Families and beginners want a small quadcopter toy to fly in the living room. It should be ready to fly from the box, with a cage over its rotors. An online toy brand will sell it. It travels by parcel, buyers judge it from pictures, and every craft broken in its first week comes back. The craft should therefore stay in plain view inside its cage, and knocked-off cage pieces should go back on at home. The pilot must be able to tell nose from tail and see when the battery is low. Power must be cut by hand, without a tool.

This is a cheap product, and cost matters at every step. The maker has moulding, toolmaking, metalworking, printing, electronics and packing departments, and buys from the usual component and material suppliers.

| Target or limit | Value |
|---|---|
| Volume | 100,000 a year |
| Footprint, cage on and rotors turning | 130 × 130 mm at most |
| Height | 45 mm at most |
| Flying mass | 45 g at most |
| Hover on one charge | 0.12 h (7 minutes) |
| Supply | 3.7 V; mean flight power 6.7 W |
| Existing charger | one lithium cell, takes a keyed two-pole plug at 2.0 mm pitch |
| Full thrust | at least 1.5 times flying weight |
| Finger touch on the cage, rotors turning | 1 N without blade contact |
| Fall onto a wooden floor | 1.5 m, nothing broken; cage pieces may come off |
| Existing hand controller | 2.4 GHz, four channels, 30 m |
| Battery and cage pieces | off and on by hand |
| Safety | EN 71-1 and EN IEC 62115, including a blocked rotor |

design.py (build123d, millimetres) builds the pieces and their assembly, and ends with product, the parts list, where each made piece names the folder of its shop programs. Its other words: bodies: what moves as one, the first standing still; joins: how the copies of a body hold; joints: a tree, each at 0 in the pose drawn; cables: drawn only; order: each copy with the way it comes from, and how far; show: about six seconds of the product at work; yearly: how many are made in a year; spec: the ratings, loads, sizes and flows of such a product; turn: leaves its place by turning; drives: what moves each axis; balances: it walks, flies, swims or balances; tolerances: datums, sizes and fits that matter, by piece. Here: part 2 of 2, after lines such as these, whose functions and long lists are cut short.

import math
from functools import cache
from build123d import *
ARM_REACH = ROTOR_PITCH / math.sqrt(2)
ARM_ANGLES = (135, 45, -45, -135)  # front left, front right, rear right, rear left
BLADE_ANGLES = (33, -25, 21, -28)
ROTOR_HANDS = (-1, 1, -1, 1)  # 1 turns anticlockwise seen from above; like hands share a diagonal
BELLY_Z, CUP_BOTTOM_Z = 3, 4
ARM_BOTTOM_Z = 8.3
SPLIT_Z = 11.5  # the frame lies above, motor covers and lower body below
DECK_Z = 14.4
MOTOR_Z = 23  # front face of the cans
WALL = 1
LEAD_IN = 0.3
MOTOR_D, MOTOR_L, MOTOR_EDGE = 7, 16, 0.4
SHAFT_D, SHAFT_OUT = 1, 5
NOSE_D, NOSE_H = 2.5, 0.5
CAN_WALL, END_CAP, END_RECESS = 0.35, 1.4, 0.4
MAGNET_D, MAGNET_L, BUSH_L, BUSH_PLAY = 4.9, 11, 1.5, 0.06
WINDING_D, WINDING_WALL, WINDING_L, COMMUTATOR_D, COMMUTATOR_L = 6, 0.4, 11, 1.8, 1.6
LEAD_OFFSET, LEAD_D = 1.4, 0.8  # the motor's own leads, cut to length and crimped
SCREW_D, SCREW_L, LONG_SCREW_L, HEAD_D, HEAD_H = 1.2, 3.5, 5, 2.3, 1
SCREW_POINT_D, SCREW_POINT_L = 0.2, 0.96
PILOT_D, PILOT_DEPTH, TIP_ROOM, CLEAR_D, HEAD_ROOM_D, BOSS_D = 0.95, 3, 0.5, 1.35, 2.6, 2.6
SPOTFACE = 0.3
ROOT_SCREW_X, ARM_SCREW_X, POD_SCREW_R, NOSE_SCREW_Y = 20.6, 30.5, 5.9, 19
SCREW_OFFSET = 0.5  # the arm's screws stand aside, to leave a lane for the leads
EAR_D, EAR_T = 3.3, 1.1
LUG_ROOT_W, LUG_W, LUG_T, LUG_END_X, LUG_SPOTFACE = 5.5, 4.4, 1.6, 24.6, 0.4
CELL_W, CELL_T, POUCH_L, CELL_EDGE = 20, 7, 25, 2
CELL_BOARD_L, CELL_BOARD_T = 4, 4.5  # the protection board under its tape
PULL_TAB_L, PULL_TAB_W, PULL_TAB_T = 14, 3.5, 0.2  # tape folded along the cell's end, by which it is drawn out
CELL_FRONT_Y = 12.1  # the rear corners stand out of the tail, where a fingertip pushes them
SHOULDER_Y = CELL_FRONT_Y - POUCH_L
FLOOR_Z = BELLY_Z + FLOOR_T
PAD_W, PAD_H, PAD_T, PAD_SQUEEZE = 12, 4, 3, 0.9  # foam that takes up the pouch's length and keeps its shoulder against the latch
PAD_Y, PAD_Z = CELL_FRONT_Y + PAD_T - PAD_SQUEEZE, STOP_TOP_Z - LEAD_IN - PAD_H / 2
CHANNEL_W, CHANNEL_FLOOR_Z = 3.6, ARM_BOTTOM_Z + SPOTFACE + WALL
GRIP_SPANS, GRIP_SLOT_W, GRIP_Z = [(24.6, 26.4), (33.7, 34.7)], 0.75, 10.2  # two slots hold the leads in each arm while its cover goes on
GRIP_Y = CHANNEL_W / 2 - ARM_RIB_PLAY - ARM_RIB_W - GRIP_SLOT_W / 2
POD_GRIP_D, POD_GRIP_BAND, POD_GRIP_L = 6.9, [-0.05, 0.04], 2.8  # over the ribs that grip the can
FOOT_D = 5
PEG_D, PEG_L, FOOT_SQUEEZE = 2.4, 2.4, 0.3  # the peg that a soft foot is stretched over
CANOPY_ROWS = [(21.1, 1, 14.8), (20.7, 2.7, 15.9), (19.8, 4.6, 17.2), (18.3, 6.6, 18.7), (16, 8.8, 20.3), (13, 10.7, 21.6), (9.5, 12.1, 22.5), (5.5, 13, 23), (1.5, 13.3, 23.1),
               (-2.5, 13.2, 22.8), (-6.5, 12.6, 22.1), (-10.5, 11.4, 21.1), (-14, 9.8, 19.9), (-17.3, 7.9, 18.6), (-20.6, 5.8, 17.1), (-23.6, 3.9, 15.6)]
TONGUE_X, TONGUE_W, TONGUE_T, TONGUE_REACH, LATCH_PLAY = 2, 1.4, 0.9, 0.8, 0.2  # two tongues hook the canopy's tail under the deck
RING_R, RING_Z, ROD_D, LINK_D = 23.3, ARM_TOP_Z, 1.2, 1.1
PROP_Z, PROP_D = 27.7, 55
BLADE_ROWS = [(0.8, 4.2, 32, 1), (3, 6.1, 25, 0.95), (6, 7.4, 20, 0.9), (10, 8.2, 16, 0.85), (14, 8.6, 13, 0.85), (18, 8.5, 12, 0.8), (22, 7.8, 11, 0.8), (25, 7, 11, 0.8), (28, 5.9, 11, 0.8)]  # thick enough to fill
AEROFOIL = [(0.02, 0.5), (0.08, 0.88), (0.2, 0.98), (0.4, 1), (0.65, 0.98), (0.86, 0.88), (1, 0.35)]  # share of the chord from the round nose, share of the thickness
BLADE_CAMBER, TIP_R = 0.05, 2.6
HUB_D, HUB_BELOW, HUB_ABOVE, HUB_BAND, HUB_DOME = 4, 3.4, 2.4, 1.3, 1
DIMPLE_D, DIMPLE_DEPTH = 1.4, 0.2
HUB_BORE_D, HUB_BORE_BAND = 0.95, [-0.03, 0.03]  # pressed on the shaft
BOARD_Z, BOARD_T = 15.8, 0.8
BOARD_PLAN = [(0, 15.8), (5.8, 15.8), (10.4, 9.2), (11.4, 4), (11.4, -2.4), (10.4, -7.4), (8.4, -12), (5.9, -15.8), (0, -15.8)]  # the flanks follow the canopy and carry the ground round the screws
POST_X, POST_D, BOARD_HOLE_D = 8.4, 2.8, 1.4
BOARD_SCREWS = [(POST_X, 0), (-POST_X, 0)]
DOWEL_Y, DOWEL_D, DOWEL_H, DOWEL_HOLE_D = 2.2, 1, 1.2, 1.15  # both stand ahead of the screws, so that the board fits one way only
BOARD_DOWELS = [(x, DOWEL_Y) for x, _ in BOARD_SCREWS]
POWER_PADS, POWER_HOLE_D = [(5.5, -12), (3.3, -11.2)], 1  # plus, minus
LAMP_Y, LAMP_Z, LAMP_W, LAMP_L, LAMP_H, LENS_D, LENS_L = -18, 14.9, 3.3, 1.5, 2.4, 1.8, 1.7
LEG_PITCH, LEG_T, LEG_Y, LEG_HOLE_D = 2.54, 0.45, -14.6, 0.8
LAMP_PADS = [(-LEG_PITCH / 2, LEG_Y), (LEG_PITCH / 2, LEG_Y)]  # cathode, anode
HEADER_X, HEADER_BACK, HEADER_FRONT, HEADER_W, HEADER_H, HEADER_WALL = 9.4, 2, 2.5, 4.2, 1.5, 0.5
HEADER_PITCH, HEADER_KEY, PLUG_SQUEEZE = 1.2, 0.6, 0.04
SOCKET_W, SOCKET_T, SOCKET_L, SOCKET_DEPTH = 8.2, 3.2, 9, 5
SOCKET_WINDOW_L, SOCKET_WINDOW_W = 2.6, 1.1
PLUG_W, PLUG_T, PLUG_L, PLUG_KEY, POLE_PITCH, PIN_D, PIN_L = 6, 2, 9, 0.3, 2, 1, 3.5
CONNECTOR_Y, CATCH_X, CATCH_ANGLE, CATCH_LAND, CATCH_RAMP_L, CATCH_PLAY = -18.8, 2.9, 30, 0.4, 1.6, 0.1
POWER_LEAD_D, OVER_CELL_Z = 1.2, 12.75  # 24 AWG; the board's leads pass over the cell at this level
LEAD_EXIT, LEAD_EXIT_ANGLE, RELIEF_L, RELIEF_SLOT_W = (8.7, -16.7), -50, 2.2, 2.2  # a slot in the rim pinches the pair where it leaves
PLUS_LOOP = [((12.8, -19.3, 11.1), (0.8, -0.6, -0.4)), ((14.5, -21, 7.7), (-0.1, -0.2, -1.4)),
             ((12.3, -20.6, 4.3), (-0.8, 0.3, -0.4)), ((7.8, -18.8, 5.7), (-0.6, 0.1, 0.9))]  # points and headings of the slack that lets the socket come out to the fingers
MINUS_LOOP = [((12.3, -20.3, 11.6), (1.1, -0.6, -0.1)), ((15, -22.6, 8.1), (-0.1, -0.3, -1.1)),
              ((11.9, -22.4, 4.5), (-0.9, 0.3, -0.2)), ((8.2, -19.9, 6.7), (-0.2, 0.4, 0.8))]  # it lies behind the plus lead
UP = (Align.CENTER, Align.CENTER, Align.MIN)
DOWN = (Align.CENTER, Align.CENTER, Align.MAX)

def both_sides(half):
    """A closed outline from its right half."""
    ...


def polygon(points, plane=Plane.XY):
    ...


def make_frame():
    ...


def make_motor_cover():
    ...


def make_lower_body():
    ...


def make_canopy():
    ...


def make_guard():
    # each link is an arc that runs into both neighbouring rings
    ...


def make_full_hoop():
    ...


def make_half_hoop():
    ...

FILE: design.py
def camber_point(chord, angle, hand, share):
    """A point of a blade's middle line, at this share of the chord from the nose."""
    along = (0.5 - share) * chord
    return hand * along * math.cos(math.radians(angle)), along * math.sin(math.radians(angle)) + 4 * BLADE_CAMBER * chord * share * (1 - share)


def propeller(hand):
    sections = []
    for radius, chord, angle, thickness in BLADE_ROWS:
        line = [(*camber_point(chord, angle, hand, share), part * thickness / 2 / math.cos(math.radians(angle))) for share, part in AEROFOIL]
        with BuildSketch(Plane.YZ.offset(radius)) as section:
            with BuildLine():
                skin = Spline(*[(y, z + rise) for y, z, rise in reversed(line)], camber_point(chord, angle, hand, 0), *[(y, z - rise) for y, z, rise in line])
                Line(skin @ 1, skin @ 0)
            make_face()
        sections.append(section.sketch)
    with BuildPart() as blade:
        loft(sections)
        with BuildSketch() as tip:
            RectangleRounded(PROP_D, BLADE_ROWS[-2][1], TIP_R)
            Rectangle(PROP_D - 2 * TIP_R, PROP_D)
        extrude(amount=HUB_BELOW, both=True, mode=Mode.INTERSECT)
    r, depth = HUB_D / 2, MOTOR_Z + SHAFT_OUT - PROP_Z
    with BuildPart() as prop:
        with BuildSketch(Plane.XZ) as hub:
            Polygon((0, depth), (HUB_BORE_D / 2, depth), (HUB_BORE_D / 2, LEAD_IN - HUB_BELOW), (HUB_BORE_D / 2 + LEAD_IN, -HUB_BELOW), (r - 0.2, -HUB_BELOW),
                    (r, -HUB_BAND), (r, HUB_BAND), (r - 0.1, HUB_ABOVE), (0, HUB_ABOVE), align=None)
            fillet(hub.vertices().group_by(Axis.Y)[-1].sort_by(Axis.X)[-1], HUB_DOME)
        revolve(axis=Axis.Z)
        with Locations((0, 0, HUB_ABOVE)):
            Cone(DIMPLE_D / 2 - DIMPLE_DEPTH, DIMPLE_D / 2, DIMPLE_DEPTH, align=DOWN, mode=Mode.SUBTRACT)
        with PolarLocations(0, 2):
            add(blade.part)
    return prop.part


@cache
def make_propeller_ccw():
    return propeller(1)


@cache
def make_propeller_cw():
    return propeller(-1)


@cache
def make_foot():
    with BuildPart() as foot:
        Cylinder(FOOT_D / 2, CUP_BOTTOM_Z, align=UP)
        fillet(foot.edges().sort_by(Axis.Z)[0], FOOT_D / 2 - LEAD_IN)
        with Locations((0, 0, CUP_BOTTOM_Z)):
            CounterSinkHole((PEG_D - FOOT_SQUEEZE) / 2, PEG_D / 2 + LEAD_IN, PEG_L + 0.2, 90)
    return foot.part


@cache
def make_flight_board():
    with BuildPart() as board:
        extrude(polygon(both_sides(BOARD_PLAN)), BOARD_T, dir=(0, 0, 1))
        with Locations(*BOARD_SCREWS):
            Hole(BOARD_HOLE_D / 2)
        with Locations(*POWER_PADS):
            Hole(POWER_HOLE_D / 2)
        with Locations(*BOARD_DOWELS):
            Hole(DOWEL_HOLE_D / 2)
        with Locations(*LAMP_PADS):
            Hole(LEG_HOLE_D / 2)
    return board.part


@cache
def make_tail_lamp():
    """It shines toward -y; its legs leave the origin toward +y and turn up through the board."""
    with BuildPart() as lamp:
        Box(LAMP_W, LAMP_L, LAMP_H, align=(Align.CENTER, Align.MAX, Align.CENTER))
        chamfer(lamp.edges().filter_by(Axis.Y), LEAD_IN)
        with BuildSketch(Plane.XZ.offset(LAMP_L)):
            Circle(LENS_D / 2)
        extrude(amount=LENS_L)
        fillet(lamp.edges().sort_by(Axis.Y)[0], LENS_D / 2 - 0.1)
        run, rise, half = LEG_Y - LAMP_Y, BOARD_Z + BOARD_T + TIP_ROOM - LAMP_Z, LEG_T / 2
        leg = [(0, -half), (run + half, -half), (run + half, rise), (run - half, rise), (run - half, half), (0, half)]
        for x, _ in LAMP_PADS:
            extrude(polygon(leg, Plane.YZ.offset(x)), half, both=True)
    return lamp.part


@cache
def make_motor_can():
    """The fixed part: can, front bearing, tubular magnet on its sleeve, and the brush cap."""
    with BuildPart() as can:
        Cylinder(MOTOR_D / 2, MOTOR_L, align=DOWN)
        fillet(can.edges().group_by(Axis.Z)[-1], MOTOR_EDGE)
        Cylinder(NOSE_D / 2, NOSE_H, align=UP)
        with Locations((0, 0, -MOTOR_L)):
            Cylinder(MOTOR_D / 2 - CAN_WALL, END_RECESS, align=UP, mode=Mode.SUBTRACT)
        with Locations((0, 0, -2 * CAN_WALL)):
            Cylinder(MOTOR_D / 2 - CAN_WALL, MOTOR_L - END_CAP - 2 * CAN_WALL, align=DOWN, mode=Mode.SUBTRACT)
            Cylinder(MAGNET_D / 2, MAGNET_L, align=DOWN)
        with Locations((0, 0, -BUSH_L)):
            Cylinder(SHAFT_D, MAGNET_L - 2 * BUSH_L, align=DOWN, mode=Mode.SUBTRACT)
        with Locations((0, 0, NOSE_H)):
            Hole((SHAFT_D + BUSH_PLAY) / 2, MOTOR_L - END_CAP)
    return can.part


@cache
def make_motor_rotor():
    """The turning part: shaft, commutator and the cup winding."""
    cup = -(2 * CAN_WALL + MAGNET_L + 0.2)
    with BuildPart() as rotor:
        with Locations((0, 0, SHAFT_OUT)):
            Cylinder(SHAFT_D / 2, SHAFT_OUT + MOTOR_L - END_CAP - 0.1, align=DOWN)
        chamfer(rotor.edges().group_by(Axis.Z)[-1], 0.1)
        with Locations((0, 0, cup - 2 * WINDING_WALL)):
            Cylinder(WINDING_D / 2, WINDING_L, align=UP)
            Cylinder(COMMUTATOR_D / 2, COMMUTATOR_L, align=DOWN)
        with BuildSketch(Plane.XY.offset(cup)):
            Circle(WINDING_D / 2 - WINDING_WALL)
            Circle(SHAFT_D / 2, mode=Mode.SUBTRACT)
        extrude(amount=WINDING_L, mode=Mode.SUBTRACT)
    return rotor.part


@cache
def make_cell():
    """The pouch, with its protection board under tape at the -y end."""
    with BuildPart() as cell:
        Box(CELL_W, POUCH_L, CELL_T, align=(Align.CENTER, Align.MAX, Align.MIN))
        fillet(cell.edges().filter_by(Axis.Y), CELL_EDGE)
        fillet(cell.faces().sort_by(Axis.Y)[-1].edges(), CELL_EDGE / 3)
        with BuildSketch(Plane.XZ.offset(POUCH_L)):
            with Locations((0, CELL_T / 2)):
                RectangleRounded(CELL_W - 0.5, CELL_BOARD_T, CELL_EDGE / 2)
        extrude(amount=CELL_BOARD_L)
        with Locations((0, -POUCH_L - CELL_BOARD_L, CELL_T / 2)):
            Box(PULL_TAB_L, PULL_TAB_T, PULL_TAB_W, align=(Align.CENTER, Align.MAX, Align.CENTER))
    return cell.part


def plug_section():
    with BuildSketch(Plane.YZ) as section:
        Rectangle(PLUG_T, PLUG_W)
        with Locations((-PLUG_T / 2, 0)):
            Rectangle(2 * PLUG_KEY, POLE_PITCH / 2)
    return section.sketch


@cache
def make_power_socket():
    """Its mouth is at x = 0 and faces -x."""
    with BuildPart() as socket:
        Box(SOCKET_L, SOCKET_T, SOCKET_W, align=(Align.MIN, Align.CENTER, Align.CENTER))
        chamfer(socket.edges().filter_by(Axis.X), LEAD_IN)
        extrude(plug_section(), SOCKET_DEPTH, dir=(1, 0, 0), mode=Mode.SUBTRACT)
        with Locations(*[(SOCKET_DEPTH, 0, side * POLE_PITCH / 2) for side in (1, -1)]):
            Cylinder(PIN_D / 2, PIN_L, rotation=(0, -90, 0), align=UP)
        with Locations(*[((SOCKET_DEPTH + SOCKET_L) / 2, -SOCKET_T / 2, side * POLE_PITCH / 2) for side in (1, -1)]):
            Box(SOCKET_WINDOW_L, WALL, SOCKET_WINDOW_W, mode=Mode.SUBTRACT)
    return socket.part


@cache
def make_cell_plug():
    """Its tip is at x = 0 and faces +x."""
    with BuildPart() as plug:
        extrude(plug_section(), PLUG_L, dir=(-1, 0, 0))
        with Locations(*[(0, 0, side * POLE_PITCH / 2) for side in (1, -1)]):
            Cylinder(PIN_D / 2, PIN_L + LEAD_IN, rotation=(0, -90, 0), align=UP, mode=Mode.SUBTRACT)
    return plug.part


def motor_plug_plan(squeeze=0):
    """Two cut corners key the plug; its leads leave toward +x."""
    back, front, half = HEADER_WALL - HEADER_BACK, HEADER_FRONT - HEADER_WALL, HEADER_W / 2 - HEADER_WALL + squeeze / 2
    return polygon([(back, half - HEADER_KEY), (back, HEADER_KEY - half), (back + HEADER_KEY, -half), (front, -half), (front, half), (back + HEADER_KEY, half)], Plane.XY.offset(-LEAD_IN))


@cache
def make_motor_socket():
    """It hangs under z = 0, and takes its plug from below."""
    with BuildPart() as socket:
        with Locations((-HEADER_BACK, 0)):
            Box(HEADER_BACK + HEADER_FRONT, HEADER_W, HEADER_H, align=(Align.MIN, Align.CENTER, Align.MAX))
        extrude(motor_plug_plan(), HEADER_H, dir=(0, 0, -1), mode=Mode.SUBTRACT)
        with Locations((HEADER_FRONT, 0, -HEADER_H)):
            Box(3 * HEADER_WALL, HEADER_PITCH + 2 * LEAD_D, LEAD_D + LEAD_IN, align=UP, mode=Mode.SUBTRACT)
    return socket.part


@cache
def make_motor_plug():
    with BuildPart() as plug:
        extrude(motor_plug_plan(PLUG_SQUEEZE), HEADER_H - LEAD_IN, dir=(0, 0, -1))
        chamfer(plug.edges().group_by(Axis.Z)[-1], LEAD_IN / 2)
    return plug.part


@cache
def make_cell_pad():
    """Drawn at its free thickness; its glued face is y = 0."""
    with BuildPart() as pad:
        Box(PAD_W, PAD_T, PAD_H, align=(Align.CENTER, Align.MAX, Align.CENTER))
    return pad.part


def tapping_screw(length):
    with BuildPart() as screw:
        Cylinder(HEAD_D / 2, HEAD_H, align=UP)
        fillet(screw.edges().sort_by(Axis.Z)[-1], HEAD_H / 2)
        Cylinder(SCREW_D / 2, length - SCREW_POINT_L, align=DOWN)
        with Locations((0, 0, -length)):
            Cone(SCREW_POINT_D / 2, SCREW_D / 2, SCREW_POINT_L, align=UP)
        with Locations((0, 0, HEAD_H)), PolarLocations(0, 2, angular_range=180):
            Box(SCREW_D, SCREW_D / 4, HEAD_H / 2, align=DOWN, mode=Mode.SUBTRACT)
    return screw.part


@cache
def make_screw():
    return tapping_screw(SCREW_L)


@cache
def make_long_screw():
    return tapping_screw(LONG_SCREW_L)


ARMS = [Rot(0, 0, angle) for angle in ARM_ANGLES]
AXES = [arm * Pos(ARM_REACH, 0) for arm in ARMS]
SOCKET_X = -SOCKET_L / 2
CONNECTOR_Z = FLOOR_Z + SOCKET_W / 2
FROM_BELOW = Rot(180, 0, 0)

if __name__ == "__main__":
    props = [Pos(axis.position.X, axis.position.Y, PROP_Z) * Rot(0, 0, angle) for axis, angle in zip(AXES, BLADE_ANGLES)]
    assembly = Compound(children=[
        Location() * make_frame(),  # Frame-1
        Location() * make_lower_body(),  # Lower body-1
        Location() * make_canopy(),  # Canopy-1
        *[arm * make_motor_cover() for arm in ARMS],  # Motor cover
        *[axis * make_foot() for axis in AXES[:2]],  # Front foot
        *[axis * make_foot() for axis in AXES[2:]],  # Rear foot
        Location() * make_guard(),  # Guard-1
        *[axis * Pos(0, 0, RING_Z) * Rot(0, 0, 90) * make_full_hoop() for axis in AXES],  # Full hoop
        *[axis * Pos(0, 0, RING_Z) * make_half_hoop() for axis in AXES],  # Half hoop
        *[axis * Pos(0, 0, MOTOR_Z) * make_motor_can() for axis in AXES[::2]],  # Motor CW
        *[axis * Pos(0, 0, MOTOR_Z) * make_motor_rotor() for axis in AXES[::2]],  # Motor CW rotor
        *[axis * Pos(0, 0, MOTOR_Z) * make_motor_can() for axis in AXES[1::2]],  # Motor CCW
        *[axis * Pos(0, 0, MOTOR_Z) * make_motor_rotor() for axis in AXES[1::2]],  # Motor CCW rotor
        props[0] * make_propeller_cw(),  # Orange propeller CW-1
        props[1] * make_propeller_ccw(),  # Orange propeller CCW-1
        props[2] * make_propeller_cw(),  # Black propeller CW-1
        props[3] * make_propeller_ccw(),  # Black propeller CCW-1
        Pos(0, 0, BOARD_Z) * make_flight_board(),  # Flight board-1
        *[arm * Pos(HEADER_X, 0, BOARD_Z) * make_motor_socket() for arm in ARMS],  # Motor socket
        *[arm * Pos(HEADER_X, 0, BOARD_Z) * make_motor_plug() for arm in ARMS],  # Motor plug
        Pos(0, LAMP_Y, LAMP_Z) * make_tail_lamp(),  # Tail lamp-1
        Pos(0, PAD_Y, PAD_Z) * make_cell_pad(),  # Cell pad-1
        Pos(0, CELL_FRONT_Y, FLOOR_Z) * make_cell(),  # Cell-1
        Pos(SOCKET_X, CONNECTOR_Y, CONNECTOR_Z) * make_power_socket(),  # Power socket-1
        Pos(SOCKET_X + SOCKET_DEPTH, CONNECTOR_Y, CONNECTOR_Z) * make_cell_plug(),  # Cell plug-1
        *[Pos(x, y, BOARD_Z + BOARD_T) * make_screw() for x, y in BOARD_SCREWS],  # Screw
        *[arm * Pos(ARM_SCREW_X, SCREW_OFFSET, ARM_BOTTOM_Z + SPOTFACE) * FROM_BELOW * make_screw() for arm in ARMS],  # Screw
        *[axis * Pos(POD_SCREW_R, 0, SPLIT_Z - EAR_T) * FROM_BELOW * make_screw() for axis in AXES],  # Screw
        Pos(0, NOSE_SCREW_Y, SPLIT_Z - EAR_T) * FROM_BELOW * make_screw(),  # Screw-11
        *[arm * Pos(ROOT_SCREW_X, SCREW_OFFSET, ARM_BOTTOM_Z - LUG_T + LUG_SPOTFACE) * FROM_BELOW * make_long_screw() for arm in ARMS],  # Long screw
    ])


def cable(d, finish, way):
    return {"d": d, "finish": finish, "through": [["airframe", list(point), list(heading)] for point, heading in way]}


def motor_lead(angle, side, colour):
    """From the brush cap, up the gusset, through the arm's two slots and round its bosses, where one lead lies over the other, and over the cell's edge to its plug."""
    lane, level = (SCREW_OFFSET - (BOSS_D + CHANNEL_W) / 2) / 2 + 0.01, SPLIT_Z - LEAD_D / 4 + side * (LEAD_D / 2 + 0.02)
    inner, outer = (sum(span) / 2 for span in GRIP_SPANS)
    way = [((ARM_REACH, side * LEAD_OFFSET, MOTOR_Z - MOTOR_L + END_RECESS), (0, 0, -1)), ((41.2, side * 0.9, 5.6), (-1, -side * 0.2, 0)), ((39, side * 0.7, 6.8), (-1, 0, 1.1)),
           ((36.6, side * 0.4, 10 + side * 0.3), (-1, -side * 0.1, 1)),
           *[((x, y, level), (-1, 0, 0)) for x, y in ((outer, GRIP_Y), (ARM_SCREW_X, lane), (inner + 0.6, GRIP_Y), (inner - 0.6, GRIP_Y), (ROOT_SCREW_X, lane))],
           ((17, side * 0.25 - 0.7, 11.6 + side * 0.35), (-1, 0.3, 0.2)), ((14.6, side * HEADER_PITCH / 2, OVER_CELL_Z - 0.3), (-1, 0, 0.7)),
           ((HEADER_X + HEADER_FRONT - HEADER_WALL, side * HEADER_PITCH / 2, BOARD_Z - HEADER_H + LEAD_D / 2), (-1, 0, 0.4))]
    return cable(LEAD_D, colour + " plastic", [[Vector(v).rotate(Axis.Z, angle) for v in step] for step in way])


def power_lead(pad, side, loop, colour):
    """From the board through the slot in the rim, then in a loop under the guard and back into the socket."""
    out = Vector(1, 0).rotate(Axis.Z, LEAD_EXIT_ANGLE)
    slot = Vector(*LEAD_EXIT, OVER_CELL_Z) + out.rotate(Axis.Z, 90) * side * POWER_LEAD_D / 2
    end = (SOCKET_X + SOCKET_L, CONNECTOR_Y, CONNECTOR_Z - side * POLE_PITCH / 2)
    return cable(POWER_LEAD_D, colour + " rubber", [((*pad, BOARD_Z), (0, 0, -1)), (slot - out * RELIEF_L, out), (slot, out), *loop, (end, (-1, 0, 0))])


def cell_lead(pole, colour):
    """From one corner of the pouch, folded along under the protection board and round into the plug."""
    x, z = SOCKET_X + SOCKET_DEPTH - PLUG_L, CONNECTOR_Z + pole * POLE_PITCH / 2
    y, level = SHOULDER_Y - CELL_BOARD_L / 2 + pole * POWER_LEAD_D * 0.6, FLOOR_Z + POWER_LEAD_D / 2
    bend = math.hypot(y - CONNECTOR_Y, z - level) / 2
    return cable(POWER_LEAD_D, colour + " rubber", [((CELL_W / 2 - CELL_EDGE, y, level + POWER_LEAD_D / 2), (-1, 0, -0.5)), ((CELL_W / 4, y, level), (-1, 0, 0)), ((x, y, level), (-1, 0, 0)),
                                                    ((x - bend, (y + CONNECTOR_Y) / 2, (level + z) / 2), (0, CONNECTOR_Y - y, z - level)), ((x, CONNECTOR_Y, z), (1, 0, 0))])


def copies(name, first=1, last=4):
    return [f"{name}-{n}" for n in range(first, last + 1)]


def put(names, way, travel):
    return {"put": names, "from": way, "travel": travel}


ABOVE, BELOW, BEHIND = [0, 0, 1], [0, 0, -1], [0, -1, 0]
ROTORS = ["front left rotor", "front right rotor", "rear right rotor", "rear left rotor"]
CANS = ["Motor CW-1", "Motor CCW-1", "Motor CW-2", "Motor CCW-2"]
SHAFTS = ["Motor CW rotor-1", "Motor CCW rotor-1", "Motor CW rotor-2", "Motor CCW rotor-2"]
PROPELLERS = ["Orange propeller CW-1", "Orange propeller CCW-1", "Black propeller CW-1", "Black propeller CCW-1"]
FEET = copies("Front foot", 1, 2) + copies("Rear foot", 1, 2)
LEAD_COLOURS = {-1: ("red", "blue"), 1: ("white", "black")}  # plus and minus, by the motor's hand
MOTOR = "coreless motor 7 x 16, shaft 1, 3.7 V, 46000 rpm"
CONNECTOR = "battery connector, 2 poles at 2 mm, keyed, solid 1 mm pins, 9 A steady and 15 A in bursts"
product = {
    "name": "Caged micro quadcopter",
    "yearly": 100000,
    "pieces": {
        "Frame": {"folder": "frame", "material": "ABS", "finish": "#1b1d20 plastic"},
        "Lower body": {"folder": "lower_body", "material": "ABS", "finish": "#1b1d20 plastic"},
        "Canopy": {"folder": "canopy", "material": "ABS", "finish": "#101113 plastic"},
        "Motor cover": {"folder": "motor_cover", "material": "ABS", "finish": "#1b1d20 plastic"},
        "Front foot": {"folder": "foot", "material": "TPE", "finish": "#ff8a2b plastic"},
        "Rear foot": {"folder": "foot", "material": "TPE", "finish": "#2c2f33 plastic"},
        "Guard": {"folder": "guard", "material": "PA6", "finish": "#1b1d20 plastic"},
        "Full hoop": {"folder": "full_hoop", "material": "PA6", "finish": "#1b1d20 plastic"},
        "Half hoop": {"folder": "half_hoop", "material": "PA6", "finish": "#1b1d20 plastic"},
        "Orange propeller CW": {"folder": "propeller_cw", "material": "PP", "finish": "#ff8a2b plastic"},
        "Orange propeller CCW": {"folder": "propeller_ccw", "material": "PP", "finish": "#ff8a2b plastic"},
        "Black propeller CW": {"folder": "propeller_cw", "material": "PP", "finish": "#2c2f33 plastic"},
        "Black propeller CCW": {"folder": "propeller_ccw", "material": "PP", "finish": "#2c2f33 plastic"},
        "Flight board": {"folder": "flight_board", "material": "FR4", "finish": "green"},
        "Motor CW": {"bought": MOTOR + ", red and blue leads 40 mm long", "material": "steel, nickel plated", "finish": "nickel", "grams": 2.7},
        "Motor CW rotor": {"bought": MOTOR + ", red and blue leads 40 mm long", "material": "stainless steel", "finish": "steel", "grams": 0.15},
        "Motor CCW": {"bought": MOTOR + ", white and black leads 40 mm long", "material": "steel, nickel plated", "finish": "nickel", "grams": 2.7},
        "Motor CCW rotor": {"bought": MOTOR + ", white and black leads 40 mm long", "material": "stainless steel", "finish": "steel", "grams": 0.15},
        "Cell": {"bought": "lithium polymer pouch cell 702025, 3.7 V, 250 mAh, 30 C steady and 60 C in bursts, with a pull tab and a protection board that trips at 15 A", "material": "foil pouch, lithium polymer", "finish": "silver foil", "grams": 7.2},
        "Power socket": {"bought": CONNECTOR + ", socket", "material": "PA6", "finish": "white plastic", "grams": 0.2},
        "Cell plug": {"bought": CONNECTOR + ", plug", "material": "PA6", "finish": "white plastic", "grams": 0.15},
        "Motor socket": {"bought": "board socket, 2 poles at 1.2 mm, keyed, 3 A steady and 4 A in bursts", "material": "PA6", "finish": "black plastic", "grams": 0.03},
        "Motor plug": {"bought": "crimp plug, 2 poles at 1.2 mm, keyed, 3 A steady and 4 A in bursts", "material": "PA6", "finish": "white plastic", "grams": 0.02},
        "Cell pad": {"bought": "self-adhesive polyurethane foam pad 12 x 4 x 3", "material": "foam", "finish": "black foam", "grams": 0.04},
        "Tail lamp": {"bought": "LED 1.8 mm, red, 2 V 20 mA, formed legs", "material": "epoxy", "finish": "clear", "grams": 0.04},
        "Screw": {"bought": "TAPPING 1.2x3.5"},
        "Long screw": {"bought": "TAPPING 1.2x5"},
    },
    "bodies": {"airframe": ["Frame-1"], **{rotor: [shaft, prop] for rotor, shaft, prop in zip(ROTORS, SHAFTS, PROPELLERS)}},
    "joins": [
        # Thrust pulls each can against its pod's lip.
        *[[can, "Frame-1", "press"] for can in CANS],
        *[[prop, shaft, "press"] for prop, shaft in zip(PROPELLERS, SHAFTS)],
        *[[foot, cover, "press"] for foot, cover in zip(FEET, copies("Motor cover"))],
        *[["Guard-1", cover, "snap"] for cover in copies("Motor cover")],
        *[[hoop, "Guard-1", "snap"] for hoop in copies("Full hoop") + copies("Half hoop")],
        *[[half, full, "snap"] for half, full in zip(copies("Half hoop"), copies("Full hoop"))],
        *[[socket, "Flight board-1", "solder"] for socket in copies("Motor socket")],
        ["Tail lamp-1", "Flight board-1", "solder"],
        # The plugs are held by their contacts' springs and by friction bumps
        *[[plug, socket, "press"] for plug, socket in zip(copies("Motor plug"), copies("Motor socket"))],
        ["Cell plug-1", "Power socket-1", "press"],
        ["Power socket-1", "Frame-1", "snap"],
        ["Cell pad-1", "Lower body-1", "glue"],
        ["Cell-1", "Frame-1", "snap"],
    ],
    "joints": [{"name": rotor, "type": "hinge", "on": "airframe", "moves": rotor, "at": [axis.position.X, axis.position.Y, MOTOR_Z], "axis": [0, 0, hand]}
               for rotor, axis, hand in zip(ROTORS, AXES, ROTOR_HANDS)],
    # Direct drive. The motor gives 0.8 mN m at 30,000 rpm and about 2.4 mN m stalled. With this propeller it hovers at about 15,000 rpm,
    # 0.55 mN m and 9 g of thrust; full throttle is about 21,000 rpm, 1.1 mN m and 17 g, 1.8 times the craft's weight in all.
    "drives": [{"joint": rotor, "by": [can, shaft], "rated": 0.0008, "peak": 0.0024, "speed": 30000 * 6, "brake": False} for rotor, can, shaft in zip(ROTORS, CANS, SHAFTS)],
    "balances": True,

    # VBAT, 3.7 V, 1.8 A in hover, 6 A on full throttle and 12.5 A for a moment if all four motors start from rest: cell and its protection board (7.5 A, 15 A in bursts)
    # > plug and socket (9 A, 15 A) > 24 AWG pair > J5 > copper pours. Unplugging is the hard stop.
    # +3V0, 35 mA: regulator U4 from VBAT, for controller U1, radio U2, gyro and accelerometer U3, and the tail lamp D5, which is steady while live and flashes for pairing or a low cell.
    # Motors, 1.18 ohm: 0.8 A in hover, 1.5 A on full throttle, 3.1 A stalled. Each has a 5.7 A switch and a plug (3 A, 4 A in bursts): front left Q1 and J1,
    # front right Q2 and J2, rear right Q3 and J3, rear left Q4 and J4, each by its own leads inside its arm. All return through R11 and R12, a 4 milliohm shunt on an analogue input of U1.
    # All four plugs are wired alike: the red or white lead is crimped into pole 1, which meets VBAT, and the blue or black one into pole 2, which meets the switch.
    # There are no brakes or encoders. Pull-downs keep the motors off in reset. The firmware, which is not written here, closes the switches in turn and reads each step on the shunt.
    # It must ramp the motors up, and cut them on a lost link, at 3.0 V, or when one draws over 65% of duty x cell volts / 1.18 ohm for 0.2 s (a jammed rotor).
    "cables": [
        *[motor_lead(angle, side, colour) for angle, hand in zip(ARM_ANGLES, ROTOR_HANDS) for side, colour in zip((1, -1), LEAD_COLOURS[hand])],
        power_lead(POWER_PADS[0], 1, PLUS_LOOP, "red"),
        power_lead(POWER_PADS[1], -1, MINUS_LOOP, "black"),
        cell_lead(-1, "red"),
        cell_lead(1, "black"),
    ],
    "order": [
        # upright
        {"put": ["Frame-1"]},
        {"group": "board", "steps": [{"put": ["Flight board-1"]}, put(copies("Motor socket"), BELOW, 5), put(["Tail lamp-1"], BELOW, 5)]},
        put(["@board"], ABOVE, 15),
        put(copies("Screw", 1, 2), ABOVE, 15),
        # tail first, until the tongues are under the deck; then the nose swings down
        {"put": ["Canopy-1"], "turn": {"at": [0, CANOPY_ROWS[-1][0], DECK_Z], "axis": [1, 0, 0], "angle": 4.5}, "path": [[0, TONGUE_REACH, 0], [0, 0, 20]]},
        # gripped across canopy and frame, and laid on its back in a nest
        *[put([can, shaft], BELOW, 25) for can, shaft in zip(CANS, SHAFTS)],
        put(copies("Motor plug"), BELOW, 15),
        put(copies("Motor cover"), BELOW, 15),
        put(copies("Screw", 3, 10), BELOW, 15),
        {"group": "belly", "steps": [{"put": ["Lower body-1"]}, {"put": ["Cell pad-1"], "path": [[0, -2, 0], [0, 0, 10]]}]},
        put(["@belly"], BELOW, 15),
        put(copies("Long screw"), BELOW, 15),
        put(["Screw-11"], BELOW, 15),
        put(FEET, BELOW, 8),
        # upright again; the crown clips are pinched on beforehand, and each ring clip between two fingers
        put(["Guard-1"], ABOVE, 25),
        put(PROPELLERS, ABOVE, 10),
        *[{"group": f"hoops {n}", "steps": [{"put": [f"Full hoop-{n}"]}, put([f"Half hoop-{n}"], ABOVE, 5)]} for n in range(1, 5)],
        {"put": ["@hoops 1"], "path": [[0, 0, 5], [-10, 10, 0], [0, 0, 25]]},  # round the blade that stands under it
        *[put([f"@hoops {n}"], ABOVE, 30) for n in range(2, 5)],
        put(["Cell-1"], BEHIND, 75),
        {"group": "connector", "steps": [{"put": ["Power socket-1"]}, put(["Cell plug-1"], [-1, 0, 0], 8)]},
        put(["@connector"], BEHIND, 45),
    ],
    "show": [
        {"light": True, "seconds": 0.5},
        {"move": dict.fromkeys(ROTORS, 360), "seconds": 1},
        {"move": dict.fromkeys(ROTORS, 2520), "seconds": 2, "steady": True},
        {"move": {rotor: 3960 + 360 * hand for rotor, hand in zip(ROTORS, ROTOR_HANDS)}, "seconds": 1.5, "steady": True},
        {"move": dict.fromkeys(ROTORS, 4680), "seconds": 1},
    ],
    # The core pins of the two press fits are ground to suit the first shots.
    "tolerances": {
        "Frame": {"features": [{"at": [axis.position.X, axis.position.Y, MOTOR_Z - POD_GRIP_L / 2], "d": POD_GRIP_D, "size": POD_GRIP_BAND} for axis in AXES]},
        **{prop.removesuffix("-1"): {"features": [{"at": [0, 0, -HUB_BAND], "d": HUB_BORE_D, "size": HUB_BORE_BAND}]} for prop in PROPELLERS},
    },
    "spec": {"grams": 37, "volts": 3.7, "watts": 6.7, "run_hours": 0.12},
}
